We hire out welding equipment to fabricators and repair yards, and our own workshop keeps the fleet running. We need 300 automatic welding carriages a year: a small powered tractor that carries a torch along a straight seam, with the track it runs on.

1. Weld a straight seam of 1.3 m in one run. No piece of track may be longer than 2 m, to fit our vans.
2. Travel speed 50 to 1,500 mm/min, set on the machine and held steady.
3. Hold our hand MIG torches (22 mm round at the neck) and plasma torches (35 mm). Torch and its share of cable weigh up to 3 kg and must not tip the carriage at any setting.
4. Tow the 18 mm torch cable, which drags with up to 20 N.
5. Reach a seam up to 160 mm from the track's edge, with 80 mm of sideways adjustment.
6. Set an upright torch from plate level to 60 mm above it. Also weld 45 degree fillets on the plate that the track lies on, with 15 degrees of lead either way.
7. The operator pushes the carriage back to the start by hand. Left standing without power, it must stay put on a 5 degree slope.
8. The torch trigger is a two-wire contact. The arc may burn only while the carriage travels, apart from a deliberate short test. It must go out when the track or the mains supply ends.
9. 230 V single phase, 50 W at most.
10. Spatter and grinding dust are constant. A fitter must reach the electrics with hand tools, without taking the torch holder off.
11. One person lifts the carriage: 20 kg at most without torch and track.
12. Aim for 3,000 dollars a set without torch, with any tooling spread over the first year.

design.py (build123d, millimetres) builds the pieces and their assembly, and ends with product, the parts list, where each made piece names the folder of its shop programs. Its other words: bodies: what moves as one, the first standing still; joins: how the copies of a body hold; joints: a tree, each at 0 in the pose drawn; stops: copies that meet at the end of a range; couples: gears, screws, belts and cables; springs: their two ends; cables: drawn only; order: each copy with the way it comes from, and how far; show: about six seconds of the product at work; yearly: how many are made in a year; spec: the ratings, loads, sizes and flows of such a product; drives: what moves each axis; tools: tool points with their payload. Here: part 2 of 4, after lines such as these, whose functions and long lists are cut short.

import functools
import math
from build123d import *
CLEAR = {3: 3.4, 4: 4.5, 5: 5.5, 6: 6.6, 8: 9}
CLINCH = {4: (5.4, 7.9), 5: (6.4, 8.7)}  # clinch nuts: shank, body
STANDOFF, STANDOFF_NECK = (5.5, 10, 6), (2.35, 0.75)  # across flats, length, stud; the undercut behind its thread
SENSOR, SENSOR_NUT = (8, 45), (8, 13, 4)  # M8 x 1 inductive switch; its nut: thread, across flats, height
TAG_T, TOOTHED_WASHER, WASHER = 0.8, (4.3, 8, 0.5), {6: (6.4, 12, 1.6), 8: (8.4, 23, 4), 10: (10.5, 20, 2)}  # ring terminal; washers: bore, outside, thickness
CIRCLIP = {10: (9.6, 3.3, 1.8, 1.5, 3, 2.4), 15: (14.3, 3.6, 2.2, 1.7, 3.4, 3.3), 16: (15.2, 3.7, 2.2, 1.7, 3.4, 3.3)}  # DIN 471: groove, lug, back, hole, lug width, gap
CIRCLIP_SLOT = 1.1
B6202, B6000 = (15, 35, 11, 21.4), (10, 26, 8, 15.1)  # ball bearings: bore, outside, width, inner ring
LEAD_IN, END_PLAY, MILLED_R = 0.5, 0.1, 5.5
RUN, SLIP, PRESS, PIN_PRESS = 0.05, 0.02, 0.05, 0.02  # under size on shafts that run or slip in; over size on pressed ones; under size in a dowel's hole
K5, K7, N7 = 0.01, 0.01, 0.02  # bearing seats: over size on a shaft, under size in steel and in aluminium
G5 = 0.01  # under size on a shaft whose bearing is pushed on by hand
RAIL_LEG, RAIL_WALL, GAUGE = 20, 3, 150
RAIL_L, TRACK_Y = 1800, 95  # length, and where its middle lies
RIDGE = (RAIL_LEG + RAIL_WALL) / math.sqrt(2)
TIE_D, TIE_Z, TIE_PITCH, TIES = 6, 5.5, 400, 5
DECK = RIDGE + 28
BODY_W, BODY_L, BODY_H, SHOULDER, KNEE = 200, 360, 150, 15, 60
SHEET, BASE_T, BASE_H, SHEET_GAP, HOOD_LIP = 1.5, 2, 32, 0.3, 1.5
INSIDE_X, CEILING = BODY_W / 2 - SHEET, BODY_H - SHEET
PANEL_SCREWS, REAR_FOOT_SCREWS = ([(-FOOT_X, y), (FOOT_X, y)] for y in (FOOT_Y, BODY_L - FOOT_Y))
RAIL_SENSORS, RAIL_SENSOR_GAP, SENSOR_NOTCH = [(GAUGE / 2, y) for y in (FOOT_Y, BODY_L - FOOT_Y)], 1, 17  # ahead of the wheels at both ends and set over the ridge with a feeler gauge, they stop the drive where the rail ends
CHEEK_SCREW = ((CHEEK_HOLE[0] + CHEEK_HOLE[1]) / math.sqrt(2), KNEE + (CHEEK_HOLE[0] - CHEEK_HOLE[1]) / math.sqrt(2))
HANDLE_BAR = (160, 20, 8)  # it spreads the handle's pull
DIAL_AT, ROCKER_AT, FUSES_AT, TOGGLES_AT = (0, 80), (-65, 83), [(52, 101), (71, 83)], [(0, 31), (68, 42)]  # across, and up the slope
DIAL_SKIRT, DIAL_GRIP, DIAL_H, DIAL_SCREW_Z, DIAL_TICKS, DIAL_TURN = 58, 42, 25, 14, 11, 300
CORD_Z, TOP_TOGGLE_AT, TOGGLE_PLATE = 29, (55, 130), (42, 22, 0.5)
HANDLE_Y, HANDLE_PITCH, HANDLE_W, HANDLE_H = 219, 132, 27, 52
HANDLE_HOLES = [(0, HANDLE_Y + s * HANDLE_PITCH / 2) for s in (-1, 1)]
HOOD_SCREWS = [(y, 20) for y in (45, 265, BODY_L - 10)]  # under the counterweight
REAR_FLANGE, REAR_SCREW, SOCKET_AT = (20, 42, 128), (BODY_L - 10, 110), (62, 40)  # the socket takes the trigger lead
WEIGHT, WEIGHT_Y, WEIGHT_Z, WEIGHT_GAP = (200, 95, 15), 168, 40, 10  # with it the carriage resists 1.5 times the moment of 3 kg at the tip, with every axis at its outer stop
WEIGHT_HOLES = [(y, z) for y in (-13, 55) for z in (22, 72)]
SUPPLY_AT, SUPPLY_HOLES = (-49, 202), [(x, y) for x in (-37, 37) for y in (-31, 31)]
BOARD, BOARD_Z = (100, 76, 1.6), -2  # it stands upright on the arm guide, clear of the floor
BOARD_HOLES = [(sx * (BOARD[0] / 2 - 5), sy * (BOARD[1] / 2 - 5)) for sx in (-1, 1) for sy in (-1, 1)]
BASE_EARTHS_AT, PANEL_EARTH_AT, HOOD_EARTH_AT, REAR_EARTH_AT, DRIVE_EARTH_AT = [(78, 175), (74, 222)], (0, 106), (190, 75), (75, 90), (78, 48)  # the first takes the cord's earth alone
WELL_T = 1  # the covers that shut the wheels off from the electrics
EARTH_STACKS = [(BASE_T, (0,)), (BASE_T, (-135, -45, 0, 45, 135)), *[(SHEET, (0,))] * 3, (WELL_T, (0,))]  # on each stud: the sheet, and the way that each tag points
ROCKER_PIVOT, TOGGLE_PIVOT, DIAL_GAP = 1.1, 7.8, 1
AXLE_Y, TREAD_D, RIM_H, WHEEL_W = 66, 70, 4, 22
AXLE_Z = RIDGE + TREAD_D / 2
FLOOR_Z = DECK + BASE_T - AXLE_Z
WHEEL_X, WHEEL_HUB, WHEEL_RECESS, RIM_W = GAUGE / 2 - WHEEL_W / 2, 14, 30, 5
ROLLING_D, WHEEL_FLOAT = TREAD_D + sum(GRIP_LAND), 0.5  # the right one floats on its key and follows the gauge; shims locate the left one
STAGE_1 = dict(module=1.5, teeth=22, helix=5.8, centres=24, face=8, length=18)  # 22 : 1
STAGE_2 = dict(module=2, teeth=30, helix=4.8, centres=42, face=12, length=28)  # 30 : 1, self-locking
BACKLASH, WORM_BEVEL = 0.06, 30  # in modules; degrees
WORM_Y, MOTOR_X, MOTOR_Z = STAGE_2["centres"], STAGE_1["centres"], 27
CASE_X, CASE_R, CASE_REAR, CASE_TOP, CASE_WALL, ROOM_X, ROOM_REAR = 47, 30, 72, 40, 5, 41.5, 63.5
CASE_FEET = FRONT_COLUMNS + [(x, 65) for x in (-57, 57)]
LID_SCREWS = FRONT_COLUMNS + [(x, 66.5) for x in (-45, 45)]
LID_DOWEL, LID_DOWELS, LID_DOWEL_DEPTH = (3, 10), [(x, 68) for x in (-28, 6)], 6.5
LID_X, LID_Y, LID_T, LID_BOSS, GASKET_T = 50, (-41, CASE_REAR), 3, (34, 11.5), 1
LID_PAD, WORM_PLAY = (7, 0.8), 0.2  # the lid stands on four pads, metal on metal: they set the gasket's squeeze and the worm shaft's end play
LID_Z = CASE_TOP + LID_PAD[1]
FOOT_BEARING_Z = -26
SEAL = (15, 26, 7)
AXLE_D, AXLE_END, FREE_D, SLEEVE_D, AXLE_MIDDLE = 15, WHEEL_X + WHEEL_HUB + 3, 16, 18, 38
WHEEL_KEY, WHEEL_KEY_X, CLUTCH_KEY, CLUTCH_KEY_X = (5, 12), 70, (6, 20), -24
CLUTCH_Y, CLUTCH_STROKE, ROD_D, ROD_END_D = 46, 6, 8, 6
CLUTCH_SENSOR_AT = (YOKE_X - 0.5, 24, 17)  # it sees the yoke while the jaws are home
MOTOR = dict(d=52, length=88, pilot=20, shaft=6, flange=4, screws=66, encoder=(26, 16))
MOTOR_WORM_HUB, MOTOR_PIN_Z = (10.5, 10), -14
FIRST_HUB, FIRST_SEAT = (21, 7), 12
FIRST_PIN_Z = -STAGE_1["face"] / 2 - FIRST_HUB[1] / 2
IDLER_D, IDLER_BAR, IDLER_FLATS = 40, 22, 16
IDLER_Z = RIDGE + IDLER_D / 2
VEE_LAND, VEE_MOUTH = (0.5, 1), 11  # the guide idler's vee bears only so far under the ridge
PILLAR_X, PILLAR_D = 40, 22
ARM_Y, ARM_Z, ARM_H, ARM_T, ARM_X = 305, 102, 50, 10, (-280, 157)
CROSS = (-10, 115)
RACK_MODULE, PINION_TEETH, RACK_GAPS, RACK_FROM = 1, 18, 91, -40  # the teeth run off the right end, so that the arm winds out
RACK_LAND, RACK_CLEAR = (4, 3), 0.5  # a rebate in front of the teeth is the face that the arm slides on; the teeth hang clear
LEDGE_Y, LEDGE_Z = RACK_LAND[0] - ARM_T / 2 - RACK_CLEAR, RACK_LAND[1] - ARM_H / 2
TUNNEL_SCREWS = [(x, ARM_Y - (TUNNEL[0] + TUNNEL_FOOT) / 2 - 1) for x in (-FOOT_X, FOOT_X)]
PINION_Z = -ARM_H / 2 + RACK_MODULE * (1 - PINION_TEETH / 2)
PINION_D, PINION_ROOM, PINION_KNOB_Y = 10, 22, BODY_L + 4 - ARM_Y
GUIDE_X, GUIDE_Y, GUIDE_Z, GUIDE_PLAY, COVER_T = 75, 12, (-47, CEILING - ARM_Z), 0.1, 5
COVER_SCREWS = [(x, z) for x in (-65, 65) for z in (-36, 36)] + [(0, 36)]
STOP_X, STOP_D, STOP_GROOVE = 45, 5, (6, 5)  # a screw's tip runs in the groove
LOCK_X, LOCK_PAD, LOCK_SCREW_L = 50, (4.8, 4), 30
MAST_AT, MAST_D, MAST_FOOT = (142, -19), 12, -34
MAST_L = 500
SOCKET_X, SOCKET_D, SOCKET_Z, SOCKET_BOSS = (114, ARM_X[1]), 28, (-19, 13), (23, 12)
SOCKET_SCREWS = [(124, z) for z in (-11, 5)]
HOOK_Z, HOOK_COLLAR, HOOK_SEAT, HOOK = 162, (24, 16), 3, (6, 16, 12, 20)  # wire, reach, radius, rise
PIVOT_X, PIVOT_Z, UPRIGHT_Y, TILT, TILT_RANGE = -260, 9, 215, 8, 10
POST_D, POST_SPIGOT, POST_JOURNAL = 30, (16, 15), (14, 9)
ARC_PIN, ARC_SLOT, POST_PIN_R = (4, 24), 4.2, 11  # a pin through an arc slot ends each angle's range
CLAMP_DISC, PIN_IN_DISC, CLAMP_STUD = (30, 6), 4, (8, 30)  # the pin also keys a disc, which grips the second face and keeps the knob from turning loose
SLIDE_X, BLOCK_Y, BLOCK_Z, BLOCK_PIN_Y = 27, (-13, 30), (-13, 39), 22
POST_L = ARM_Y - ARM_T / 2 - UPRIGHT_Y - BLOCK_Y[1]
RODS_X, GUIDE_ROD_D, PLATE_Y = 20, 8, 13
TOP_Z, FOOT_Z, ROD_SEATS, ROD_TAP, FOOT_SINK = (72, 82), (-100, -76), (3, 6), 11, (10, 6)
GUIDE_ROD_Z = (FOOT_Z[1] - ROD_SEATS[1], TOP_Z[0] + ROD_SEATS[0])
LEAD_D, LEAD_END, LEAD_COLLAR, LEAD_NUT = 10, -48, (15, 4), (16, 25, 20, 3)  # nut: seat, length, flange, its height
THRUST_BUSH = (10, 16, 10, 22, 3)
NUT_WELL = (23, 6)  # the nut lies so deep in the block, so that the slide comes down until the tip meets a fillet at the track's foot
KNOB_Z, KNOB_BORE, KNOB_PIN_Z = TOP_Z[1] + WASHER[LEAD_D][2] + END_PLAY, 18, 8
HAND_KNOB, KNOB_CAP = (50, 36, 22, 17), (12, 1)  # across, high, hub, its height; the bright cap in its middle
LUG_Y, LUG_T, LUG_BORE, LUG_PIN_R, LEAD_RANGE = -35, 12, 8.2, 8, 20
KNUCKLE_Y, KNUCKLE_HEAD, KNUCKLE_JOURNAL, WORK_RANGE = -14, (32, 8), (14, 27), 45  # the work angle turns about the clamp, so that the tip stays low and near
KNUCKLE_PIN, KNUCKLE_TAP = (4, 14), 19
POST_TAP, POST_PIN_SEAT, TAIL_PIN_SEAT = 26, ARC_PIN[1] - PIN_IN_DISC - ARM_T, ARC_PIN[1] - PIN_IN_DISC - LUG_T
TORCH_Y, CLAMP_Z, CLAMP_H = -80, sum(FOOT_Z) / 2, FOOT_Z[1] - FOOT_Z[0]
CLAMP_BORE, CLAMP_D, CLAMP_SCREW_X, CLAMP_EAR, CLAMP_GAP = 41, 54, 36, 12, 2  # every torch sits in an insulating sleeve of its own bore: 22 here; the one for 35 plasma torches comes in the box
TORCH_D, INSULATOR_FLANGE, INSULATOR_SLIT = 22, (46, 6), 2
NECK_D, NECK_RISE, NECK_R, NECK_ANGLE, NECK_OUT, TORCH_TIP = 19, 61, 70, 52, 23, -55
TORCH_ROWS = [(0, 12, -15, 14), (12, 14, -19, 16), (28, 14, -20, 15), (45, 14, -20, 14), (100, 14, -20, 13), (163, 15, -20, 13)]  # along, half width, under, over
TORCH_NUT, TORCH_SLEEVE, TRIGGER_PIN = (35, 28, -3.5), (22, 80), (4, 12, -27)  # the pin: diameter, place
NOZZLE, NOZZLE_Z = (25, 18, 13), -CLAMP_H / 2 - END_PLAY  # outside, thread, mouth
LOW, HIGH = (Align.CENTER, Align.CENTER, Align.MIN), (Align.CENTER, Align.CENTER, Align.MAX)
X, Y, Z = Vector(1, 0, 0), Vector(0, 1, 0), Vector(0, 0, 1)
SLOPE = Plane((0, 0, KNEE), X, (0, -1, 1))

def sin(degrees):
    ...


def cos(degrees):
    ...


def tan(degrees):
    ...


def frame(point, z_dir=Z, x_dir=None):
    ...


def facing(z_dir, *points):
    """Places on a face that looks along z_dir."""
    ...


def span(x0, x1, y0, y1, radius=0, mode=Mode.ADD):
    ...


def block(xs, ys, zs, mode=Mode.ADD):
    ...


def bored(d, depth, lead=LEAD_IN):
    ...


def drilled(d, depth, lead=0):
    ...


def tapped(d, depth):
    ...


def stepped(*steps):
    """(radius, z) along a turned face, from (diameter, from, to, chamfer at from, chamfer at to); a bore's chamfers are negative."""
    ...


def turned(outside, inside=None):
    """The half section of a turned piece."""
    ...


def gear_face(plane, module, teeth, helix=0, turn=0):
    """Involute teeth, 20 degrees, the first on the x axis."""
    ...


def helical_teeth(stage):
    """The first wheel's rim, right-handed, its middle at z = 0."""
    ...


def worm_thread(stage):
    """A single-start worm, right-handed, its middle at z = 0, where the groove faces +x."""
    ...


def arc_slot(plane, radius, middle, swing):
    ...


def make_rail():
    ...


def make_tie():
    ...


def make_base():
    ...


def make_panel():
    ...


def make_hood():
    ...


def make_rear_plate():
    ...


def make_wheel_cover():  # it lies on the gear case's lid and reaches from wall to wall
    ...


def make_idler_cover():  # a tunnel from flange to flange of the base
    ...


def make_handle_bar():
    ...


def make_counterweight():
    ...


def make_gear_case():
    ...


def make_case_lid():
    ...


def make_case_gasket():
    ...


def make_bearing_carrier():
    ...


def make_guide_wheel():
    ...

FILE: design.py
def make_worm_shaft():
    foot, seat = FOOT_BEARING_Z + B6000[2], MOTOR_Z - STAGE_1["face"] / 2 - FIRST_HUB[1]
    top = LID_Z - WORM_PLAY
    with BuildPart() as shaft:  # both ends slide into their bearings, which are pressed into case and lid by their outer rings: no force goes through the balls
        revolve(turned(stepped((B6000[0] - G5, FOOT_BEARING_Z, foot, LEAD_IN, 0), (B6000[3] - 0.1, foot, seat), (FIRST_SEAT - SLIP, seat, top, 0, 0.3), (B6000[0] - G5, top, top + B6000[2], 0, LEAD_IN))), Axis.Z)
        add(worm_thread(STAGE_2))
        with Locations(frame((0, 0, MOTOR_Z + FIRST_PIN_Z), Y)):
            Cylinder(3 / 2, FIRST_HUB[0], mode=Mode.SUBTRACT)
    return shaft.part


def make_first_wheel():
    half = STAGE_1["face"] / 2
    with BuildPart() as wheel:
        add(helical_teeth(STAGE_1))
        with Locations((0, 0, -half)):
            Cylinder(FIRST_HUB[0] / 2, FIRST_HUB[1], align=HIGH)
        revolve(turned(stepped((FIRST_SEAT, -half - FIRST_HUB[1], half, -LEAD_IN, -LEAD_IN))), Axis.Z, mode=Mode.SUBTRACT)
        with Locations(frame((0, 0, FIRST_PIN_Z), X)):
            Cylinder(3 / 2, FIRST_HUB[0] + 1, mode=Mode.SUBTRACT)
    return wheel.part


def make_motor_worm():
    half = STAGE_1["length"] / 2
    with BuildPart() as worm:
        add(worm_thread(STAGE_1))
        with Locations((0, 0, -half)):
            Cylinder(MOTOR_WORM_HUB[0] / 2, MOTOR_WORM_HUB[1], align=HIGH)
        revolve(turned(stepped((MOTOR["shaft"], -half - MOTOR_WORM_HUB[1], half, -0.3, 0))), Axis.Z, mode=Mode.SUBTRACT)
        with Locations(frame((0, 0, MOTOR_PIN_Z), Y)):
            Cylinder(2 / 2, MOTOR_WORM_HUB[0] + 1, mode=Mode.SUBTRACT)
    return worm.part


# ---- Idlers

def make_idler_axle():
    body, clip = WHEEL_X - 2, WHEEL_X + WHEEL_W + END_PLAY
    with BuildPart() as axle:
        revolve(turned(stepped((IDLER_BAR, 0, body, 0, LEAD_IN), (B6000[3] - 1.1, body, WHEEL_X), (B6000[0] - SLIP, WHEEL_X, clip),
                               (CIRCLIP[10][0], clip, clip + CIRCLIP_SLOT), (B6000[0] - SLIP, clip + CIRCLIP_SLOT, clip + 3, 0, LEAD_IN))), Axis.Z)
        mirror(about=Plane.XY)
        Box(IDLER_FLATS, 2 * IDLER_BAR, 2 * BODY_W, mode=Mode.INTERSECT)
        with facing(X, *[(IDLER_FLATS / 2, 0, s * PILLAR_X) for s in (-1, 1)]):
            bored(CLEAR[8], IDLER_FLATS, 0)
    return axle.part


def tread(d, grooved):
    """An idler's outside: a vee that rides the rail's ridge, or a plain tread. Off the track it stands on its rims."""
    r, rim, mid = d / 2, d / 2 + RIM_H, WHEEL_W / 2
    if grooved:
        side = [(rim - LEAD_IN, 0), (rim, LEAD_IN), (rim, mid - VEE_MOUTH / 2), *[(r + under, mid - under) for under in VEE_LAND[::-1]], (r - 0.5, mid - VEE_LAND[0])]
        return side + [(radius, WHEEL_W - z) for radius, z in side[::-1]]
    return stepped((2 * rim, 0, RIM_W, LEAD_IN, LEAD_IN), (d, RIM_W, WHEEL_W, 0, LEAD_IN))


def idler(grooved):
    with BuildPart() as wheel:
        revolve(turned(tread(IDLER_D, grooved), stepped((B6000[1] - K7, 0, B6000[2], -LEAD_IN, 0), (B6000[1] - 4, B6000[2], WHEEL_W - B6000[2]), (B6000[1] - K7, WHEEL_W - B6000[2], WHEEL_W, 0, -LEAD_IN))), Axis.Z)
    return wheel.part


def make_guide_idler():
    return idler(True)


def make_plain_idler():
    return idler(False)


# ---- Cross arm

def make_pillar():
    length = ARM_Z + GUIDE_Z[0] - BASE_T
    with BuildPart() as pillar:
        revolve(turned(stepped((PILLAR_D, 0, length, LEAD_IN, LEAD_IN)), stepped((CLEAR[8], 0, length))), Axis.Z)
    return pillar.part


def make_arm_guide():
    roof = ARM_H / 2 + GUIDE_PLAY
    with BuildPart() as guide:
        with BuildSketch(Plane.XZ):
            span(-GUIDE_X, GUIDE_X, *GUIDE_Z)
        extrude(amount=GUIDE_Y, both=True)
        for floor, y in ((-ARM_H / 2 - RACK_CLEAR, LEDGE_Y), (LEDGE_Z, -(ARM_T + GUIDE_PLAY) / 2)):
            with BuildSketch(Plane.XZ.offset(-GUIDE_Y)):  # the channel, flared at both ends: room for the teeth, then the ledge that carries the arm
                Polygon((0, floor), (GUIDE_X - 1, floor), (GUIDE_X, floor - 1), (GUIDE_X, roof + 1), (GUIDE_X - 1, roof), (0, roof), align=None)
                mirror(about=Plane.YZ)
            extrude(amount=GUIDE_Y - y, mode=Mode.SUBTRACT)
        with facing(Y, (0, GUIDE_Y, PINION_Z)):
            bored(PINION_ROOM, GUIDE_Y - LEDGE_Y, 0)
        with facing(Y, (0, LEDGE_Y, PINION_Z)):
            bored(PINION_D, GUIDE_Y + LEDGE_Y, 0.3)
        with facing(-Y, *[(x, -GUIDE_Y, BOARD_Z + z) for x, z in BOARD_HOLES]):
            tapped(3, STANDOFF[2] + 1)
        with facing(Y, *[(x, GUIDE_Y, z) for x, z in COVER_SCREWS]):
            tapped(5, 12)
        with facing(-Z, *[(s * PILLAR_X, 0, GUIDE_Z[0]) for s in (-1, 1)]):
            bored(8, LEDGE_Z - GUIDE_Z[0], 0)
        for d, x in ((6, -LOCK_X), (8, LOCK_X)):
            with facing(Z, (x, 0, GUIDE_Z[1])):
                bored(d, GUIDE_Z[1] - roof, 0)
    return guide.part


def make_guide_cover():
    rib = ARM_T / 2 + GUIDE_PLAY / 2 - GUIDE_Y
    with BuildPart() as cover:
        with BuildSketch(Plane.XZ):
            span(-GUIDE_X, GUIDE_X, GUIDE_Z[0], GUIDE_Z[1] - 2)
        extrude(amount=-COVER_T)
        with BuildSketch(Plane.XZ):  # the rib closes the channel
            span(-GUIDE_X, GUIDE_X, -ARM_H / 2 + RUN, ARM_H / 2)
            with Locations((0, PINION_Z)):
                Circle(PINION_ROOM / 2 + 1, mode=Mode.SUBTRACT)
        extrude(amount=-rib)
        with facing(-Y, (0, 0, PINION_Z)):
            bored(PINION_D, COVER_T, 0.3)
        with facing(-Y, *[(x, 0, z) for x, z in COVER_SCREWS]):
            bored(CLEAR[5], COVER_T, 0)
        with facing(-Y, (STOP_X, rib, 0)):
            bored(STOP_D, COVER_T - rib, 0)
    return cover.part


def rack_gaps():
    return [(RACK_FROM + k) * math.pi * RACK_MODULE for k in range(RACK_GAPS)]


def make_cross_arm():
    m = RACK_MODULE
    line, half = -ARM_H / 2 + m, math.pi * m / 4 + BACKLASH * m / 2
    with BuildPart() as arm:
        with BuildSketch(Plane.XZ):
            span(*ARM_X, -ARM_H / 2, ARM_H / 2)
            with Locations(*[(x, line) for x in rack_gaps()]):
                Polygon((-half - 2 * m * tan(20), -2 * m), (half + 2 * m * tan(20), -2 * m), (half - 1.25 * m * tan(20), 1.25 * m), (-half + 1.25 * m * tan(20), 1.25 * m), align=None, mode=Mode.SUBTRACT)
        extrude(amount=ARM_T / 2, both=True)
        block(ARM_X, (-ARM_T / 2, RACK_LAND[0] - ARM_T / 2), (-ARM_H / 2, LEDGE_Z), Mode.SUBTRACT)
        with facing(-Y, (PIVOT_X, -ARM_T / 2, PIVOT_Z)):
            bored(POST_JOURNAL[0], ARM_T)
        with facing(-Y, *[(x, -ARM_T / 2, z) for x, z in SOCKET_SCREWS]):
            bored(CLEAR[6], ARM_T, 0)
        extrude(arc_slot(Plane((PIVOT_X, -ARM_T / 2, PIVOT_Z), X, -Y), POST_PIN_R, 270, TILT_RANGE), -ARM_T, mode=Mode.SUBTRACT)
        with BuildSketch(Plane((STOP_X - sum(CROSS) / 2, ARM_T / 2, 0), X, Y)):  # its ends stop the arm
            SlotOverall(CROSS[1] - CROSS[0] + STOP_D + 2 * END_PLAY, STOP_GROOVE[0])
        extrude(amount=-STOP_GROOVE[1], mode=Mode.SUBTRACT)
    return arm.part


def make_pinion():
    front, rear, end = LEDGE_Y + END_PLAY, GUIDE_Y - END_PLAY, PINION_KNOB_Y + KNOB_BORE - 1
    with BuildPart() as pinion:
        revolve(turned(stepped((PINION_D - RUN, -GUIDE_Y, end, LEAD_IN, LEAD_IN))), Axis.Z)
        extrude(gear_face(Plane.XY.offset(front), RACK_MODULE, PINION_TEETH), rear - front)
        with Locations(frame((0, 0, PINION_KNOB_Y + KNOB_PIN_Z), X)):
            Cylinder(3 / 2, PINION_D + 1, mode=Mode.SUBTRACT)
    return pinion.part


def make_lock_pad():
    with BuildPart() as pad:
        revolve(turned(stepped((LOCK_PAD[0], 0, LOCK_PAD[1], 0, 0.3))), Axis.Z)
    return pad.part


def make_mast_socket():
    left, right = (x - MAST_AT[0] for x in SOCKET_X)
    with BuildPart() as socket:
        with BuildSketch(Plane.XY.offset(SOCKET_Z[0])):
            span(left, right, -SOCKET_D / 2, SOCKET_D / 2, 3)
        extrude(amount=SOCKET_Z[1] - SOCKET_Z[0])
        with Locations((0, 0, SOCKET_Z[1])):
            Cylinder(SOCKET_BOSS[0] / 2, SOCKET_BOSS[1], align=LOW)
        with facing(Z, (0, 0, SOCKET_Z[1] + SOCKET_BOSS[1])):
            bored(MAST_D + 0.2, SOCKET_Z[1] + SOCKET_BOSS[1] - SOCKET_Z[0])
        with facing(-Y, (0, -SOCKET_D / 2, sum(SOCKET_Z) / 2)):
            bored(6, SOCKET_D / 2, 0)
        with facing(Y, *[(x - MAST_AT[0], SOCKET_D / 2, z) for x, z in SOCKET_SCREWS]):
            tapped(6, 12)
    return socket.part


def make_mast():
    with BuildPart() as mast:
        revolve(turned(stepped((MAST_D, 0, MAST_L, 1, 1))), Axis.Z)
    return mast.part


def make_hook_collar():
    d, h = HOOK_COLLAR
    with BuildPart() as collar:
        revolve(turned(stepped((d, -h / 2, h / 2, LEAD_IN, LEAD_IN)), stepped((MAST_D + 0.2, -h / 2, h / 2, -LEAD_IN, -LEAD_IN))), Axis.Z)
        with facing(Y, (0, d / 2, 0)):
            bored(5, d / 2, 0)
        with facing(-Y, (0, -d / 2, 0)):
            drilled(HOOK[0] + 0.1, HOOK_SEAT)
    return collar.part


def make_cable_hook():
    d, reach, radius, rise = HOOK
    with BuildPart() as hook:
        with BuildLine(Plane.XZ):
            FilletPolyline((0, 0), (reach + radius, 0), (reach + radius, radius + rise), radius=radius)
        with BuildSketch(Plane.YZ):
            Circle(d / 2)
        sweep()
        chamfer(hook.edges().sort_by(Axis.Z)[-1], LEAD_IN)
    return hook.part


# ---- Upright and torch clamp

def make_swivel_post():
    (spigot, inside), (journal, length) = POST_SPIGOT, POST_JOURNAL
    with BuildPart() as post:
        revolve(turned(stepped((spigot + PRESS, -inside, 0, LEAD_IN, 0), (POST_D, 0, POST_L, LEAD_IN, LEAD_IN), (journal - RUN, POST_L, POST_L + length, 0, LEAD_IN))), Axis.Z)
        with facing(Z, (0, 0, POST_L + length)):
            tapped(CLAMP_STUD[0], POST_TAP)
        with facing(Z, (POST_PIN_R, 0, POST_L)):
            drilled(ARC_PIN[0] - PIN_PRESS, POST_PIN_SEAT + 1)
        with Locations(frame((0, 0, BLOCK_PIN_Y - BLOCK_Y[1]), X)):
            Cylinder(4 / 2, spigot + 1, mode=Mode.SUBTRACT)
    return post.part


def make_clamp_disc():  # one hole for the swivel's pin, one for the lug's
    d, t = CLAMP_DISC
    with BuildPart() as disc:
        revolve(turned(stepped((d, 0, t, LEAD_IN, LEAD_IN)), stepped((LUG_BORE, 0, t))), Axis.Z)
        with facing(Z, (POST_PIN_R, 0, t), (-LUG_PIN_R, 0, t)):
            bored(ARC_SLOT, t, 0)
    return disc.part


def make_slide_block():
    seat, length, _, flange_h = LEAD_NUT
    height = BLOCK_Z[1] - BLOCK_Z[0]
    with BuildPart() as slide:
        with BuildSketch(Plane.XY.offset(BLOCK_Z[0])):
            span(-SLIDE_X, SLIDE_X, *BLOCK_Y, 3)
        extrude(amount=height)
        with facing(Z, *[(s * RODS_X, 0, BLOCK_Z[1]) for s in (-1, 1)]):
            bored(GUIDE_ROD_D, height)
        with facing(Z, (0, 0, BLOCK_Z[1])):
            bored(LEAD_D + 1, height, 0)
            bored(NUT_WELL[0], NUT_WELL[1] + flange_h, 0)
            bored(seat, NUT_WELL[1] + length + 1, 0)
        with facing(Y, (0, BLOCK_Y[1], 0)):
            bored(POST_SPIGOT[0], POST_SPIGOT[1] + 1)
        with facing(-Z, (0, BLOCK_PIN_Y, BLOCK_Z[0])):
            drilled(4, 31)
    return slide.part


def make_lead_nut():
    seat, length, flange, flange_h = LEAD_NUT
    with BuildPart() as nut:
        revolve(turned(stepped((seat + PRESS, -length, -flange_h, LEAD_IN, 0), (flange, -flange_h, 0, 0, 0.3)), stepped((LEAD_D, -length, 0))), Axis.Z)
    return nut.part


def make_lead_screw():
    seat = TOP_Z[0] - THRUST_BUSH[4]
    collar = seat - LEAD_COLLAR[1]
    with BuildPart() as screw:
        revolve(turned(stepped((LEAD_D, LEAD_END, collar - 3, 1, 0), (LEAD_D - 2.2, collar - 3, collar), (LEAD_COLLAR[0], collar, seat), (LEAD_D - 0.04, seat, KNOB_Z + KNOB_BORE - 1, 0, LEAD_IN))), Axis.Z)
        with Locations(frame((0, 0, KNOB_Z + KNOB_PIN_Z), X)):
            Cylinder(3 / 2, LEAD_D + 1, mode=Mode.SUBTRACT)
    return screw.part


def make_guide_rod():
    length = GUIDE_ROD_Z[1] - GUIDE_ROD_Z[0]
    with BuildPart() as rod:
        revolve(turned(stepped((GUIDE_ROD_D - RUN, 0, length, 0.3, 0.3))), Axis.Z)
        with Locations(frame((0, 0, 0), -Z), frame((0, 0, length))):
            tapped(5, ROD_TAP)
    return rod.part


def make_top_plate():
    t = TOP_Z[1] - TOP_Z[0]
    with BuildPart() as plate:
        with BuildSketch():
            RectangleRounded(2 * SLIDE_X, 2 * PLATE_Y, 3)
        extrude(amount=t)
        with facing(-Z, (0, 0, 0)):
            bored(THRUST_BUSH[1], t)
        with facing(-Z, (-RODS_X, 0, 0), (RODS_X, 0, 0)):
            bored(GUIDE_ROD_D, ROD_SEATS[0], 0.3)
            bored(CLEAR[5], t, 0)
    return plate.part


def make_slide_foot():
    half = CLAMP_H / 2
    with BuildPart() as foot:
        with BuildSketch():
            span(-SLIDE_X, SLIDE_X, KNUCKLE_Y, -KNUCKLE_Y, 3)
        extrude(amount=half, both=True)
        with facing(-Y, (0, KNUCKLE_Y, 0)):
            bored(KNUCKLE_JOURNAL[0], -2 * KNUCKLE_Y)
        extrude(arc_slot(Plane((0, KNUCKLE_Y, 0), X, -Y), POST_PIN_R, 180, WORK_RANGE), KNUCKLE_HEAD[1] - KNUCKLE_PIN[1] - 1, mode=Mode.SUBTRACT)
        with facing(Z, (-RODS_X, 0, half), (RODS_X, 0, half)):
            bored(GUIDE_ROD_D, ROD_SEATS[1], 0.3)
            bored(CLEAR[5], CLAMP_H, 0)
        with facing(-Z, (-RODS_X, 0, -half), (RODS_X, 0, -half)):
            bored(*FOOT_SINK, 0)
    return foot.part


def make_knuckle():  # its journal turns in the foot for the work angle; its lug carries the clamp
    (d, head), (journal, length), half, pivot = KNUCKLE_HEAD, KNUCKLE_JOURNAL, CLAMP_H / 2, LUG_Y - KNUCKLE_Y
    with BuildPart() as knuckle:
        revolve(turned(stepped((d, pivot - half, 0), (journal - RUN, 0, length, 0, LEAD_IN))), Axis.Z)
        with BuildSketch(Plane.YZ.offset(LUG_T)):  # three flats, and the lug's round end
            span(-half, half, pivot, length)
            with Locations((0, pivot)):
                Circle(half)
        extrude(amount=-d, mode=Mode.INTERSECT)
        block((-d, 0), (-d, d), (pivot - half, -head), Mode.SUBTRACT)
        with facing(X, (LUG_T, 0, pivot)):
            bored(LUG_BORE, LUG_T, 0.3)
        extrude(arc_slot(Plane((0, 0, pivot), Z, X), LUG_PIN_R, 180, LEAD_RANGE), LUG_T, mode=Mode.SUBTRACT)
        with facing(Z, (0, 0, length)):
            tapped(CLAMP_STUD[0], KNUCKLE_TAP)
        with facing(Z, (-POST_PIN_R, 0, 0)):
            bored(KNUCKLE_PIN[0] - PIN_PRESS, head, 0)
    return knuckle.part


def clamp_half(tail):
    """Half a ring with two round-ended ears, on the +y side of the split."""
    half, reach = CLAMP_H / 2, CLAMP_SCREW_X + CLAMP_H / 2
    with BuildPart() as part:
        with BuildSketch() as plan:
            Circle(CLAMP_D / 2)
            span(-reach - 1, reach + 1, 0, CLAMP_GAP / 2 + CLAMP_EAR)
            if tail:
                span(-LUG_T, 0, 0, tail)
            span(-2 * reach, 2 * reach, -CLAMP_D, CLAMP_GAP / 2, mode=Mode.SUBTRACT)
            fillet([v for v in plan.vertices() if abs(math.hypot(v.X, v.Y) - CLAMP_D / 2) < 0.01], MILLED_R)
            Circle(CLAMP_BORE / 2, mode=Mode.SUBTRACT)
        extrude(amount=half, both=True)
        with BuildSketch(Plane.XZ):
            SlotOverall(2 * reach, CLAMP_H)
        extrude(amount=-2 * CLAMP_D, mode=Mode.INTERSECT)
        with facing(-Y, *[(s * CLAMP_SCREW_X, CLAMP_GAP / 2, 0) for s in (-1, 1)]):
            bored(8 if tail else CLEAR[8], CLAMP_EAR, 0)
    return part.part


def make_torch_clamp():
    pivot = LUG_Y - TORCH_Y
    with BuildPart() as clamp:
        add(clamp_half(pivot))
        with Locations(frame((0, pivot, 0), X)):
            Cylinder(CLAMP_H / 2, LUG_T, align=HIGH)
            bored(CLAMP_STUD[0], LUG_T, 0)
        with facing(X, (0, pivot - LUG_PIN_R, 0)):
            drilled(ARC_PIN[0] - PIN_PRESS, TAIL_PIN_SEAT + 1)
    return clamp.part


def make_clamp_cap():
    return clamp_half(0)


def make_insulator():
    half, (flange, t) = CLAMP_H / 2, INSULATOR_FLANGE
    with BuildPart() as sleeve:
        revolve(turned(stepped((CLAMP_BORE, -half, half, LEAD_IN, 0), (flange, half, half + t, 0, 1)), stepped((TORCH_D, -half, half + t, -LEAD_IN, -LEAD_IN))), Axis.Z)
        block((0, flange), (-INSULATOR_SLIT / 2, INSULATOR_SLIT / 2), (-half, half + t), Mode.SUBTRACT)
    return sleeve.part


# ---- Bought: fasteners and machine parts

def socket_drive(top, flats, depth):
    with BuildSketch(Plane.XY.offset(top)) as hexagon:
        RegularPolygon(flats / 2, 6, major_radius=False)
    extrude(hexagon.sketch, -depth, mode=Mode.SUBTRACT)


def shank(d, length):
    return [(d / 2 - 0.1 * d, -length), (d / 2, -length + 0.1 * d), (d / 2, 0)]


def make_cap_screw(d, length):
    head, key = {4: (7, 3), 5: (8.5, 4), 6: (10, 5), 8: (13, 6)}[d]
    with BuildPart() as screw:
        revolve(turned(shank(d, length) + stepped((head, 0, d, 0, d / 10))), Axis.Z)
        socket_drive(d, key, 0.55 * d)
    return screw.part


def make_button_screw(d, length):
    head, h, key = {3: (5.7, 1.65, 2), 4: (7.6, 2.2, 2.5), 5: (9.5, 2.75, 3), 6: (10.5, 3.3, 4), 8: (14, 4.4, 5)}[d]
    with BuildPart() as screw:
        with BuildSketch(Plane.XZ):
            with BuildLine():
                Polyline((0.2 * head, h), (0, h), (0, -length), *shank(d, length), (head / 2, 0), (head / 2, 0.15 * h))
                RadiusArc((head / 2, 0.15 * h), (0.2 * head, h), -0.6 * head)
            make_face()
        revolve(axis=Axis.Z)
        socket_drive(h, key, 0.6 * h)
    return screw.part


def make_set_screw(d, length):
    with BuildPart() as screw:
        revolve(turned(shank(d, length)), Axis.Z)
        socket_drive(0, d / 2, 2)
    return screw.part


def make_ring(bore, outside, h):
    with BuildPart() as ring:
        revolve(turned(stepped((outside, 0, h)), stepped((bore, 0, h))), Axis.Z)
    return ring.part


def make_toothed_washer():
    bore, outside, t = TOOTHED_WASHER
    with BuildPart() as washer:
        add(make_ring(bore, outside, t))
        with PolarLocations(outside / 2, 8):
            Box(2, 0.8, t, align=LOW, mode=Mode.SUBTRACT)
    return washer.part


def make_nut(d, flats, h):
    with BuildPart() as nut:
        with BuildSketch():
            RegularPolygon(flats / 2, 6, major_radius=False)
            Circle(d / 2, mode=Mode.SUBTRACT)
        extrude(amount=h)
    return nut.part


def make_clinch_nut(d):
    with BuildPart() as nut:
        revolve(turned(stepped((CLINCH[d][0], -0.9, 0), (CLINCH[d][1], 0, 2)), stepped((d, -0.9, 2))), Axis.Z)
    return nut.part


def make_standoff():
    flats, length, stud = STANDOFF
    with BuildPart() as standoff:
        revolve(turned(stepped((1.18 * flats, 0, length, 0.08 * flats, 0.08 * flats))), Axis.Z)
        with BuildSketch():
            RegularPolygon(flats / 2, 6, major_radius=False, rotation=30)
        extrude(amount=length, mode=Mode.INTERSECT)
        revolve(turned(stepped((3, -stud, -STANDOFF_NECK[1], 0.3, 0), (STANDOFF_NECK[0], -STANDOFF_NECK[1], 0))), Axis.Z)
        with facing(Z, (0, 0, length)):
            bored(3, stud, 0)
    return standoff.part


def make_stud():
    with BuildPart() as stud:
        revolve(turned(stepped((4, 0, 12, 0, 0.45))), Axis.Z)
    return stud.part


def make_dowel(d, length):
    with BuildPart() as pin:
        revolve(turned(stepped((d, 0, length, d / 10, d / 10))), Axis.Z)
    return pin.part


def make_spring_pin(d, length):
    with BuildPart() as pin:
        revolve(turned(stepped((d, -length / 2, length / 2, d / 10, d / 10)), stepped((0.6 * d, -length / 2, length / 2))), Axis.Z)
        block((-0.06 * d, 0.06 * d), (-d, 0), (-length, length), Mode.SUBTRACT)
    return pin.part


def make_key(b, length):
    with BuildPart() as key:
        with BuildSketch():
            SlotOverall(length, b)
        extrude(amount=b)
        chamfer(key.faces().sort_by(Axis.Z)[0].edges() + key.faces().sort_by(Axis.Z)[-1].edges(), 0.3)
    return key.part


def make_circlip(d):
    groove, lug, back, hole, wide, gap = CIRCLIP[d]
    inner, across = groove / 2, gap / 2 + wide / 2
    down = math.sqrt((inner + lug - hole) ** 2 - across**2)
    with BuildPart() as ring:
        with BuildSketch():
            with Locations((0, 0.2 * back)):
                Circle(inner + 0.8 * back)
            with Locations((-across, -0.6 * inner), (across, -0.6 * inner)):
                Rectangle(wide, inner + lug, align=(Align.CENTER, Align.MAX))
            Circle(inner + lug, mode=Mode.INTERSECT)
            Circle(inner, mode=Mode.SUBTRACT)
            Rectangle(gap, inner + 2 * lug, align=(Align.CENTER, Align.MAX), mode=Mode.SUBTRACT)
            with Locations((-across, -down), (across, -down)):
                Circle(hole / 2, mode=Mode.SUBTRACT)
        extrude(amount=1)
    return ring.part


def make_e_clip():
    with BuildPart() as clip:
        with BuildSketch():
            Circle(5.5)
            Circle(2.5, mode=Mode.SUBTRACT)
            span(-6, 0, -2.1, 2.1, mode=Mode.SUBTRACT)
        extrude(amount=0.7)
    return clip.part


def make_inner_ring(size):
    with BuildPart() as ring:
        revolve(turned(stepped((size[3], 0, size[2])), stepped((size[0], 0, size[2], -0.3, -0.3))), Axis.Z)
    return ring.part


def make_outer_ring(size):
    with BuildPart() as ring:
        revolve(turned(stepped((size[1], 0, size[2], 0.3, 0.3)), stepped((size[3] + 0.2, 0, size[2], -0.3, -0.3))), Axis.Z)
    return ring.part


def make_shaft_seal():
    r, h, w = SEAL[0] / 2, (SEAL[1] - SEAL[0]) / 2, SEAL[2]
    ring = [(0.93, 0), (1, 0.1), (1, 0.9), (0.93, 1), (0.76, 1), (0.72, 0.95), (0.72, 0.28)]
    lip = [(0.3, 0.28), (0.25, 0.42), (0.3, 0.56), (0.3, 0.76), (0.36, 0.8), (0.36, 0.88), (0.3, 0.95), (0.23, 0.95), (0, 0.72), (0.205, 0.28), (0.22, 0)]
    with BuildPart() as seal:
        with BuildSketch(Plane.XZ):
            Polygon(*[(r + a * h, b * w) for a, b in ring], *[(r + a * w, b * w) for a, b in lip], align=None)
        revolve(axis=Axis.Z)
    return seal.part


def make_thrust_bush():
    bore, outside, length, flange, t = THRUST_BUSH
    with BuildPart() as bush:
        revolve(turned(stepped((outside, t - length, 0, 0.4, 0), (flange, 0, t)), stepped((bore, t - length, t, -0.4, -0.4))), Axis.Z)
    return bush.part


def make_motor():
    d, length, flange, (cap, cap_l) = MOTOR["d"], MOTOR["length"], MOTOR["flange"], MOTOR["encoder"]
    with BuildPart() as motor:
        revolve(turned(stepped((cap, -length - cap_l, -length, 1, 0), (d, -length, -length + 16, 2, 0), (d - 1, -length + 16, -flange), (d, -flange, 0), (MOTOR["pilot"] - 0.03, 0, 4, 0, LEAD_IN))), Axis.Z)
        with BuildSketch():
            SlotCenterToCenter(MOTOR["screws"], 14)
            with GridLocations(MOTOR["screws"], 0, 2, 1):
                Circle(CLEAR[5] / 2, mode=Mode.SUBTRACT)
        extrude(amount=-flange)
        with Locations(*[(x, 0, -length) for x in (-17, 17)]):
            Box(0.8, 4.8, 6, align=HIGH)  # brush terminals
        with facing(Z, (0, 0, 4)):
            bored(MOTOR["shaft"] + 0.1, length, 0)
    return motor.part

def make_motor_shaft():
    middle = CASE_REAR - WORM_Y
    with BuildPart() as shaft:
        revolve(turned(stepped((MOTOR["shaft"] - 0.02, 4.1 - MOTOR["length"], middle + STAGE_1["length"] / 2 - 1, 0, 0.3))), Axis.Z)
        with Locations(frame((0, 0, middle + MOTOR_PIN_Z), Y)):
            Cylinder(2 / 2, MOTOR["shaft"] + 1, mode=Mode.SUBTRACT)
    return shaft.part


# ---- Bought: knobs and handle

def make_star_knob(d, h, hub, hub_h, thread=0, stud=0):
    """DIN 6336: with a stud, or with a plain bore and a cross hole."""
    with BuildPart() as knob:
        with BuildSketch(Plane.XY.offset(hub_h)) as star:
            Circle(d / 2)
            with PolarLocations(d * 0.56, 7):
                Circle(d * 0.15, mode=Mode.SUBTRACT)
            fillet(star.vertices(), d * 0.06)
        extrude(amount=h - hub_h)
        with Locations((0, 0, h - d * 1.2)):
            Sphere(d * 1.2, mode=Mode.INTERSECT)
        fillet(knob.faces().sort_by(Axis.Z)[-1].edges(), d * 0.03)
        Cylinder(hub / 2, hub_h, align=LOW)
        if stud:
            revolve(turned(shank(thread, stud)), Axis.Z)
        else:
            with facing(-Z, (0, 0, 0)):
                bored(LEAD_D, KNOB_BORE)
            with Locations(frame((0, 0, KNOB_PIN_Z), X)):
                Cylinder(3 / 2, hub + 1, mode=Mode.SUBTRACT)
            with facing(Z, (0, 0, h)):
                bored(*KNOB_CAP, 0)
    return knob.part


def make_knob_cap():
    with BuildPart() as cap:
        revolve(turned(stepped((KNOB_CAP[0], -KNOB_CAP[1], 0, 0, 0.3))), Axis.Z)
    return cap.part


def make_thumb_screw():
    with BuildPart() as screw:
        revolve(turned(shank(6, LOCK_SCREW_L) + stepped((12, 0, 10), (24, 10, 15, 0.6, 0.6))), Axis.Z)
        with Locations((0, 0, 12.5)), PolarLocations(12, 36):
            Box(0.6, 0.6, 5, rotation=(0, 0, 45), mode=Mode.SUBTRACT)
    return screw.part


def make_handle():
    leg, half = 24, HANDLE_PITCH / 2
    with BuildPart() as handle:
        with BuildSketch(Plane.YZ) as side:
            Polygon((-half - leg / 2, 0), (half + leg / 2, 0), (half + leg / 2 - 8, HANDLE_H), (-half - leg / 2 + 8, HANDLE_H), align=None)
            fillet(side.vertices().group_by(Axis.Y)[-1], 16)
            span(-half + leg / 2, half - leg / 2, -20, HANDLE_H - 15, 12, Mode.SUBTRACT)
        extrude(amount=HANDLE_W / 2, both=True)
        fillet([e for f in handle.faces().filter_by(Axis.X) for e in f.edges() if e.center().Z > 0.1], 3)
        with facing(-Z, (0, -half, 0), (0, half, 0)):
            bored(6, 14, 0)
    return handle.part


def make_dial():
    with BuildPart() as dial:
        revolve(turned([(DIAL_SKIRT / 2, 0), (DIAL_SKIRT / 2, 2.5), (DIAL_GRIP / 2 + 1, 7), (DIAL_GRIP / 2, 8), (DIAL_GRIP / 2 - 0.5, DIAL_H - 2), (DIAL_GRIP / 2 - 2.5, DIAL_H), (14, DIAL_H), (13, DIAL_H - 1)]), Axis.Z)
        with Locations((0, 0, 8)), PolarLocations(DIAL_GRIP / 2 + 5, 8, 22.5):
            Cylinder(7, DIAL_H, align=LOW, mode=Mode.SUBTRACT)  # finger flutes
        block((-0.5, 0.5), (DIAL_GRIP / 2 + 2, DIAL_SKIRT / 2), (2, 8), Mode.SUBTRACT)  # pointer
        with facing(-Z, (0, 0, 0)):
            bored(18, 6, 0)
            bored(6, DIAL_H - 2, 0)
        with facing(-Y, (0, -DIAL_SKIRT / 2, DIAL_SCREW_Z)):
            bored(4, DIAL_SKIRT / 2, 0)
    return dial.part


# ---- Bought: electrics

def make_rocker_housing():
    with BuildPart() as housing:
        with BuildSketch():
            RectangleRounded(31, 25, 1)
        extrude(amount=2.2)
        chamfer(housing.faces().sort_by(Axis.Z)[-1].edges(), 0.5)
        Box(28.2, 21.7, 17, align=HIGH)
        with BuildSketch(Plane.XZ):  # snap wedges
            Polygon((14, -SHEET), (14.3, -SHEET), (14.85, -3), (14, -11), align=None)
            mirror(about=Plane.YZ)
        extrude(amount=4.8, both=True)
        block((-13.1, 13.1), (-10.15, 10.15), (-5.6, 3), Mode.SUBTRACT)
        with Locations(frame((0, 0, ROCKER_PIVOT), Y)):
            Cylinder(0.65, 21.2, mode=Mode.SUBTRACT)
        with Locations(*[(x, y, -17) for x in (0, 10) for y in (-5.5, 5.5)]):
            Box(0.8, 6.3, 9, align=HIGH)
    return housing.part


def make_rocker():
    with BuildPart() as rocker:
        with BuildSketch(Plane.XZ):
            Circle(12.95)
            Polygon((0, 2.4), (12.95, 2.4), (12.95, -3), (-12.95, -1), (-12.95, 6), align=None, mode=Mode.INTERSECT)
        extrude(amount=10, both=True)
        Cylinder(0.6, 21.1, rotation=(90, 0, 0))
    return rocker.part


def make_toggle_bush():
    with BuildPart() as bush:
        Box(29, 19, 0.6, align=HIGH)
        revolve(turned(stepped((12, 0, 12, 0, 0.8))), Axis.Z)
        with facing(Z, (0, 0, 12)):
            bored(8.75, 9, 0)
    return bush.part


def make_toggle_case():
    with BuildPart() as case:
        block((-14.3, 14.3), (-9.3, 9.3), (-20, -0.6))
        chamfer(case.edges().group_by(Axis.Z)[0], 1.2)
        with Locations((0, 0, -20)), GridLocations(9.5, 10.5, 3, 2):
            Box(0.8, 6.3, 8, align=HIGH)
    return case.part


def make_toggle_lever():
    with BuildPart() as lever:
        Sphere(4.32)
        Cone(2, 2.95, 18.7, align=LOW)
        with Locations((0, 0, 18.7)):
            Sphere(3)
    return lever.part


def make_toggle_plate():
    with BuildPart() as plate:
        with BuildSketch():
            Ellipse(TOGGLE_PLATE[0] / 2, TOGGLE_PLATE[1] / 2)
            Circle(12.2 / 2, mode=Mode.SUBTRACT)
        extrude(amount=TOGGLE_PLATE[2])
    return plate.part


def make_sensor():
    d, length = SENSOR
    with BuildPart() as sensor:
        revolve(turned(stepped((d, 0, length - 5, 0.6, 0.6), (d - 2, length - 5, length))), Axis.Z)
    return sensor.part


def make_potentiometer():
    with BuildPart() as body:
        revolve(turned(stepped((24, -10, 0, 0.8, 0), (8, 0, 8, 0, 0.3))), Axis.Z)
        block((-10.75, 10.75), (-17, 0), (-3.3, -1.9))
        with Locations(*[(x, -11, -3.55) for x in (-7.5, 0, 7.5)]):
            Box(2.2, 22, 0.5)
        with Locations((11.5, 0, 0.5)):
            Box(0.9, 2.4, 2)
        with facing(Z, (0, 0, 8)):
            bored(6.12, 9.5, 0)
    return body.part


def make_potentiometer_shaft():
    with BuildPart() as shaft:
        revolve(turned(stepped((6, -1.4, 25, 0, 0.5))), Axis.Z)
    return shaft.part


def make_fuse_holder():
    with BuildPart() as holder:
        revolve(turned(stepped((13, -32, -12, 1, 0), (15, -12, 0), (23, 0, 3), (21, 3, 12, 0, 1.5))), Axis.Z)
        with Locations((0, 0, 3.5)), PolarLocations(11, 16):
            Cylinder(1.1, 9, align=LOW, mode=Mode.SUBTRACT)
        with Locations(*[(x, 0, -32) for x in (-3.5, 3.5)]):
            Box(0.8, 4.8, 6, align=HIGH)
    return holder.part


def make_cord_bush():
    with BuildPart() as bush:
        revolve(turned([(5.1, -9.6), (6.5, -SHEET - 0.1), (5.9, -SHEET - 0.1), (5.9, 0)]), Axis.Z)
        Box(24, 10.6, 32, mode=Mode.INTERSECT)
        with BuildSketch():
            Circle(7.5)
            Rectangle(15, 13.2, mode=Mode.INTERSECT)
        extrude(amount=6.4)
        fillet(bush.faces().sort_by(Axis.Z)[-1].edges(), 0.8)
        Cylinder(6.8 / 2, 32, mode=Mode.SUBTRACT)
    return bush.part


def make_power_supply():
    with BuildPart() as supply:
        block((-49.5, 32.5), (-41, 41), (0, 30))
        Box(99, 82, 4, align=LOW)
        with Locations((40, -14.25, 0)):
            Box(15, 49, 17, align=LOW)
            with GridLocations(0, 9.5, 1, 6):
                Box(15, 1.5, 25, align=LOW)
        with Locations((41, -14.25, 17)), GridLocations(0, 9.5, 1, 5):
            Cylinder(3.3, 2.5, align=LOW)  # terminal screws
        block((32.5, 47.5), (-38.75, 10.25), (25, 26))  # their hinged cover
        with Locations((-8.5, 0, 30)), GridLocations(8, 8, 8, 8):
            Cylinder(2.5, 2, mode=Mode.SUBTRACT)
        with facing(-Z, *SUPPLY_HOLES):
            bored(3, 3.5, 0)
    return supply.part


def make_ring_terminal():
    with BuildPart() as terminal:
        with BuildSketch():
            Circle(8.5 / 2)
            span(0, 7.6, -1.7, 1.7)
            Circle(4.3 / 2, mode=Mode.SUBTRACT)
        extrude(amount=TAG_T)
        with BuildSketch(Plane.YZ.offset(7)):
            with Locations((0, 2.2)):
                Circle(2.2)
                Circle(1.2, mode=Mode.SUBTRACT)
        extrude(amount=10)
    return terminal.part


def make_trigger_socket():
    with BuildPart() as socket:
        revolve(turned(stepped((16, -7.5, -2.5), (19, -2.5, 0), (16, 0, 11.5, 0, 0.4))), Axis.Z)
        with facing(Z, (0, 0, 11.5)):
            bored(13.2, 10.5, 0)
        block((-1.1, 1.1), (6, 7.2), (1, 11.5), Mode.SUBTRACT)  # keyway
        with Locations((0, 0, -12)), GridLocations(7.6, 0, 2, 1):
            Cylinder(1, 21.5, align=LOW)
    return socket.part


def make_trigger_plug():
    with BuildPart() as plug:
        revolve(turned(stepped((19, 3.5, 14, 0.4, 0.4), (17, 14, 28)) + [(5.5, 31), (5.5, 39)]), Axis.Z)
        Cylinder(8, 10.5, align=LOW, mode=Mode.SUBTRACT)
        Cylinder(12.9 / 2, 10.5, align=LOW)
        block((-0.9, 0.9), (5.8, 6.7), (0, 10.5))  # key
        block((-8.5, 8.5), (-2.5, 2.5), (33, 38))  # cable clamp
        with GridLocations(7.6, 0, 2, 1):
            Cylinder(1.03, 10, align=LOW, mode=Mode.SUBTRACT)
        with facing(Z, (0, 0, 39)):
            bored(7, 20, 0)
    return plug.part


def make_mains_plug():
    with BuildPart() as plug:
        revolve(turned(stepped((36.8, 0, 17.5), (39.5, 17.5, 21.5)) + [(9, 38), (6.4, 38), (4.6, 62)]), Axis.Z)
        with GridLocations(0, 40, 1, 2):
            Box(9, 9.6, 17.5, align=LOW, mode=Mode.SUBTRACT)  # channels for the socket's earth clips
        with GridLocations(19, 0, 2, 1):
            Cylinder(2.4, 19, align=HIGH)
        with facing(Z, (0, 0, 62)):
            bored(6.8, 12, 0)
    return plug.part


# ---- Bought: the MIG torch that the carriage holds

NECK_WAY = Vector(sin(NECK_ANGLE), 0, cos(NECK_ANGLE))
NECK_END = Vector(NECK_R * (1 - cos(NECK_ANGLE)), 0, NECK_RISE + NECK_R * sin(NECK_ANGLE)) + NECK_WAY * NECK_OUT
TORCH_HANDLE = Plane(NECK_END, NECK_WAY, NECK_WAY.cross(Y))


def make_torch_neck():
    seat, corner = CLAMP_H / 2 + INSULATOR_FLANGE[1], NECK_RISE + NECK_R * tan(NECK_ANGLE / 2)
    with BuildPart() as neck:
        with BuildLine():
            FilletPolyline((0, 0, seat), (0, 0, corner), NECK_END, radius=NECK_R)
        with BuildSketch(Plane.XY.offset(seat)):
            Circle(NECK_D / 2)
        sweep()
        revolve(turned(stepped((6, TORCH_TIP + 1, NOZZLE_Z - 10, 1.5, 0), (NOZZLE[1], NOZZLE_Z - 10, NOZZLE_Z, 0.5, 0), (TORCH_D, NOZZLE_Z, seat), (30, seat, seat + 26, 0, 4))), Axis.Z)
    return neck.part


def make_torch_nozzle():
    d, screw, mouth = NOZZLE
    with BuildPart() as nozzle:
        revolve(turned([(mouth / 2 + 1.5, TORCH_TIP), (d / 2, NOZZLE_Z - 14), (d / 2, NOZZLE_Z)], [(mouth / 2, TORCH_TIP), (screw / 2, NOZZLE_Z - 14), (screw / 2, NOZZLE_Z)]), Axis.Z)
    return nozzle.part


@functools.cache
def torch_body():
    with BuildPart() as body:
        for along, half, under, over in TORCH_ROWS:
            with BuildSketch(Plane.YZ.offset(along)):
                span(-half, half, under, over, half - 3)
        loft()
    return body.part


def torch_inlay():
    with BuildSketch(Plane.XZ) as inlay:
        Polygon((27, -30), (170, -30), (170, -6), (100, -4), (33, -6), align=None)
    return inlay.sketch


def make_torch_handle():
    with BuildPart() as handle:
        add(torch_body())
        with BuildSketch(Plane.XZ) as guard:  # it carries the trigger's pivot
            Polygon((2, -5), (1, -27), (19, -42), (26, -27), (26, -5), align=None)
            fillet(guard.vertices().group_by(Axis.Y)[0], 5)
        extrude(amount=9, both=True)
        extrude(torch_inlay(), 20, both=True, mode=Mode.SUBTRACT)
        with facing(Y, (TRIGGER_PIN[1], 0, TRIGGER_PIN[2])):
            Cylinder(TRIGGER_PIN[0] / 2, 20, mode=Mode.SUBTRACT)
    return handle.part


def make_torch_grip():
    with BuildPart() as grip:
        add(torch_body())
        extrude(torch_inlay(), 20, both=True, mode=Mode.INTERSECT)
    return grip.part


def make_torch_trigger():
    with BuildPart() as trigger:
        with BuildSketch(Plane.XZ) as side:
            Polygon((26, -22), (26, -27), (24.5, -31), (44, -40), (51, -33), (48, -22), align=None)
            fillet(side.vertices().filter_by_position(Axis.X, 40, 60), 3)
        extrude(amount=6, both=True)
    return trigger.part


def make_torch_nut():
    d, length, _ = TORCH_NUT
    with BuildPart() as nut:
        revolve(turned(stepped((d, 0, length, 1, 4))), Axis.Z)
        with PolarLocations(d / 2 + 1.5, 10):
            Cylinder(2.5, length - 6, align=LOW, mode=Mode.SUBTRACT)
        with facing(Z, (0, 0, length)):
            bored(18, 10, 0)
    return nut.part


def make_torch_sleeve():
    d, length = TORCH_SLEEVE
    with BuildPart() as sleeve:  # it keeps the lead from kinking
        revolve(turned([(d / 2 + 1, 0), (d / 2, length / 2), (d / 2, length - 1), (d / 2 - 1, length)], stepped((18, 0, length))), Axis.Z)
    return sleeve.part


def make_torch_plug():
    with BuildPart() as plug:
        revolve(turned(stepped((16, -22, 0, 1, 0), (50, 0, 24, 2, 2), (40, 24, 70)) + [(12, 120)]), Axis.Z)
        with facing(Z, (0, 0, 120)):
            bored(18, 10, 0)
    return plug.part


# ---- Places

SIDES = (-1, 1)
BODY = Pos(0, 0, DECK)
PANEL = BODY * SLOPE.location
DRIVE = Pos(0, AXLE_Y, AXLE_Z)
IDLERS = Pos(0, ARM_Y, IDLER_Z)
ARM = BODY * Pos(0, ARM_Y, ARM_Z)
MAST = ARM * Pos(*MAST_AT)
UPRIGHT = BODY * Pos(PIVOT_X, UPRIGHT_Y, ARM_Z + PIVOT_Z) * Rot(0, TILT, 0)
CLAMP = UPRIGHT * Pos(0, TORCH_Y, CLAMP_Z)
TORCH = CLAMP * TORCH_HANDLE.location
TORCH_END = TORCH * frame((TORCH_ROWS[-1][0], 0, TORCH_NUT[2]), X)
SUPPLY = BODY * Pos(*SUPPLY_AT, BASE_T) * Rot(0, 0, 90)
PCB = ARM * frame((0, -GUIDE_Y - STANDOFF[1], BOARD_Z), -Y)
MOTOR_FACE = DRIVE * frame((MOTOR_X, CASE_REAR, MOTOR_Z), -Y, -X)
MOTOR_WORM = DRIVE * frame((MOTOR_X, WORM_Y, MOTOR_Z), -Y, -X)
FIRST_WHEEL = DRIVE * Pos(0, WORM_Y, MOTOR_Z)
PINION = ARM * frame((0, 0, PINION_Z), Y, Z)
POST = UPRIGHT * frame((0, BLOCK_Y[1], 0), Y, -Z)
KNUCKLE = UPRIGHT * frame((0, KNUCKLE_Y, CLAMP_Z), Y)
LUG = UPRIGHT * frame((0, LUG_Y, CLAMP_Z), X)
ROCKER = PANEL * Pos(*ROCKER_AT) * Rot(0, 0, 90)
DIAL = PANEL * Pos(*DIAL_AT, -SHEET)
TOGGLES = [PANEL * Pos(*at, -SHEET) for at in TOGGLES_AT] + [BODY * Pos(*TOP_TOGGLE_AT, CEILING)]  # direction, weld, arc test
FUSES = [PANEL * Pos(*at) for at in FUSES_AT]
CORD = BODY * frame((0, 0, CORD_Z), -Y)
SOCKET = BODY * frame((SOCKET_AT[0], BODY_L - SHEET, SOCKET_AT[1]), Y)
EARTHS = [*[BODY * frame((*at, 0), Z, -Y) for at in BASE_EARTHS_AT], BODY * frame((*PANEL_EARTH_AT, CEILING), -Z), BODY * frame((BODY_W / 2, *HOOD_EARTH_AT), -X, Z),
          BODY * frame((REAR_EARTH_AT[0], BODY_L, REAR_EARTH_AT[1]), -Y, -Z), DRIVE * frame((*DRIVE_EARTH_AT, LID_Z + LID_T), Z, Y)]
SENSORS = [*[Pos(x, y, RIDGE + RAIL_SENSOR_GAP) for x, y in RAIL_SENSORS], DRIVE * Pos(*CLUTCH_SENSOR_AT)]  # front, rear, clutch
SENSOR_SEATS = [*[(BODY * Pos(x, y, BASE_T), SHEET) for x, y in RAIL_SENSORS], (DRIVE * Pos(*CLUTCH_SENSOR_AT[:2], LID_Z), LID_T)]  # the wall between each one's nuts
EARTH_TAGS = [place * Pos(0, 0, t + TAG_T * k) * Rot(0, 0, turn) for place, (t, turns) in zip(EARTHS, EARTH_STACKS) for k, turn in enumerate(turns)]
EARTH_TOPS = [place * Pos(0, 0, t + TAG_T * len(turns)) for place, (t, turns) in zip(EARTHS, EARTH_STACKS)]
MAINS_PLUG = frame((680, -480, 39.5 / 2), Y)
TORCH_PLUG = frame((160, 870, 25), (0.35, -1, 0), Z)


def on_axle(x, way=1):
    return DRIVE * frame((x, 0, 0), X * way)


def on_clutch(x):
    return DRIVE * frame((x, CLUTCH_Y, 0), X)


def on_idler(x, way):
    return IDLERS * frame((x * way, 0, 0), X * way, -Z)


if __name__ == "__main__":
    rail, tie, pillar, carrier, guide_rod = make_rail(), make_tie(), make_pillar(), make_bearing_carrier(), make_guide_rod()
    inner_6202, outer_6202, inner_6000, outer_6000 = make_inner_ring(B6202), make_outer_ring(B6202), make_inner_ring(B6000), make_outer_ring(B6000)
    seal, wheel_key, wheel_clip, idler_clip = make_shaft_seal(), make_key(*WHEEL_KEY), make_circlip(15), make_circlip(10)
    cap = {size: make_cap_screw(*size) for size in ((4, 12), (5, 12), (5, 16), (5, 20), (6, 12), (6, 20), (8, 20), (8, 25), CLAMP_STUD, (8, 90))}
    button = {size: make_button_screw(*size) for size in ((3, 5), (3, 6), (4, 8), (5, 30), (8, 16))}
    clinch_m4, clinch_m5, standoff, stud, nut_m4 = make_clinch_nut(4), make_clinch_nut(5), make_standoff(), make_stud(), make_nut(4, 7, 3.2)
    spacer, dowel, pin_3x20, tag = make_ring(5.3, 10, WEIGHT_GAP), make_dowel(*LID_DOWEL), make_spring_pin(3, 20), make_ring_terminal()
    hand_knob, knob_cap, clamp_disc, arc_pin = make_star_knob(*HAND_KNOB), make_knob_cap(), make_clamp_disc(), make_dowel(*ARC_PIN)
    toggle_bush, toggle_case, toggle_lever, fuse_holder = make_toggle_bush(), make_toggle_case(), make_toggle_lever(), make_fuse_holder()
    toggle_nut, fuse_nut, toothed_washer = make_nut(12, 14, 2.5), make_nut(15, 18, 3), make_toothed_washer()
    wheel, shim, toggle_plate, sensor, sensor_nut = make_guide_wheel(), make_ring(AXLE_D + 0.06, 21, WHEEL_FLOAT), make_toggle_plate(), make_sensor(), make_nut(*SENSOR_NUT)
    worm_bearings = [DRIVE * Pos(0, WORM_Y, z) for z in (FOOT_BEARING_Z, LID_Z)]
    idler_bearings = [on_idler(WHEEL_X + x, s) for s in SIDES for x in (0, WHEEL_W - B6000[2])]
    assembly = Compound(children=[
        *[Pos(s * GAUGE / 2, TRACK_Y, RIDGE) * Rot(0, 135, 0) * rail for s in SIDES],  # Rail
        *[Pos(0, TRACK_Y + TIE_PITCH * (k - TIES // 2), TIE_Z) * Rot(90, 0, 0) * tie for k in range(TIES)],  # Tie
        BODY * make_base(),  # Base-1
        BODY * make_panel(),  # Panel-1
        BODY * make_hood(),  # Hood-1
        BODY * Pos(0, BODY_L) * make_rear_plate(),  # Rear plate-1
        *[BODY * frame((s * (INSIDE_X - BASE_T), y, z), -X * s) * clinch_m4 for s in SIDES for y, z in HOOD_SCREWS],  # Base nut
        *[BODY * frame((s * (INSIDE_X - SHEET), *REAR_SCREW), -X * s) * clinch_m4 for s in SIDES],  # Rear nut
        *[BODY * frame((s * (INSIDE_X - SHEET), *CHEEK_SCREW), -X * s) * clinch_m4 for s in SIDES],  # Cheek nut
        *[BODY * Pos(x, y, BASE_T + SHEET) * clinch_m4 for x, y in PANEL_SCREWS],  # Panel nut
        *[BODY * Pos(x, y, BASE_T + SHEET) * clinch_m4 for x, y in REAR_FOOT_SCREWS],  # Rear foot nut
        *[BODY * Pos(x, y, BASE_T + WELL_T) * clinch_m4 for x, y in TUNNEL_SCREWS],  # Idler cover nut
        *[BODY * frame((INSIDE_X - BASE_T, WEIGHT_Y + y, WEIGHT_Z + z), -X) * clinch_m5 for y, z in WEIGHT_HOLES],  # Weight nut
        *[BODY * frame((s * BODY_W / 2, y, z), X * s) * button[4, 8] for s in SIDES for y, z in HOOD_SCREWS],  # Hood screw
        *[BODY * frame((s * BODY_W / 2, *REAR_SCREW), X * s) * button[4, 8] for s in SIDES],  # Rear screw
        *[BODY * frame((s * BODY_W / 2, *CHEEK_SCREW), X * s) * button[4, 8] for s in SIDES],  # Cheek screw
        *[BODY * frame((x, y, 0), -Z) * button[4, 8] for x, y in PANEL_SCREWS],  # Panel screw
        *[BODY * frame((x, y, 0), -Z) * button[4, 8] for x, y in REAR_FOOT_SCREWS],  # Rear foot screw
        *[BODY * frame((x, y, 0), -Z) * button[4, 8] for x, y in TUNNEL_SCREWS],  # Idler cover screw
        DRIVE * make_wheel_cover(),  # Wheel cover-1
        BODY * Pos(0, ARM_Y) * make_idler_cover(),  # Idler cover-1
        BODY * Pos(0, HANDLE_Y, BODY_H) * make_handle(),  # Handle-1
        BODY * Pos(*HANDLE_HOLES[0], CEILING - HANDLE_BAR[2] / 2) * make_handle_bar(),  # Handle bar-1
        BODY * frame((*HANDLE_HOLES[0], CEILING - HANDLE_BAR[2]), -Z) * cap[6, 20],  # Handle bar screw-1
        BODY * frame((*HANDLE_HOLES[1], CEILING), -Z) * make_ring(*WASHER[6]),  # Handle washer-1
        BODY * frame((*HANDLE_HOLES[1], CEILING - WASHER[6][2]), -Z) * cap[6, 12],  # Handle screw-1
        BODY * frame((INSIDE_X + WEIGHT_GAP, WEIGHT_Y, WEIGHT_Z), X) * make_counterweight(),  # Counterweight-1
        *[BODY * frame((INSIDE_X, WEIGHT_Y + y, WEIGHT_Z + z), X) * spacer for y, z in WEIGHT_HOLES],  # Spacer
        *[BODY * frame((INSIDE_X + WEIGHT_GAP + WEIGHT[2], WEIGHT_Y + y, WEIGHT_Z + z), X) * button[5, 30] for y, z in WEIGHT_HOLES],  # Counterweight screw
        DRIVE * make_gear_case(),  # Gear case-1
        DRIVE * Pos(0, 0, CASE_TOP) * make_case_gasket(),  # Case gasket-1
        DRIVE * Pos(0, 0, LID_Z) * make_case_lid(),  # Case lid-1
        *[DRIVE * Pos(x, y, CASE_TOP - LID_DOWEL_DEPTH) * dowel for x, y in LID_DOWELS],  # Lid dowel
        *[DRIVE * Pos(x, y, LID_Z + LID_T + WELL_T) * cap[4, 12] for x, y in LID_SCREWS],  # Lid screw
        *[DRIVE * frame((x, y, FLOOR_Z - BASE_T), -Z) * cap[5, 12] for x, y in CASE_FEET],  # Case screw
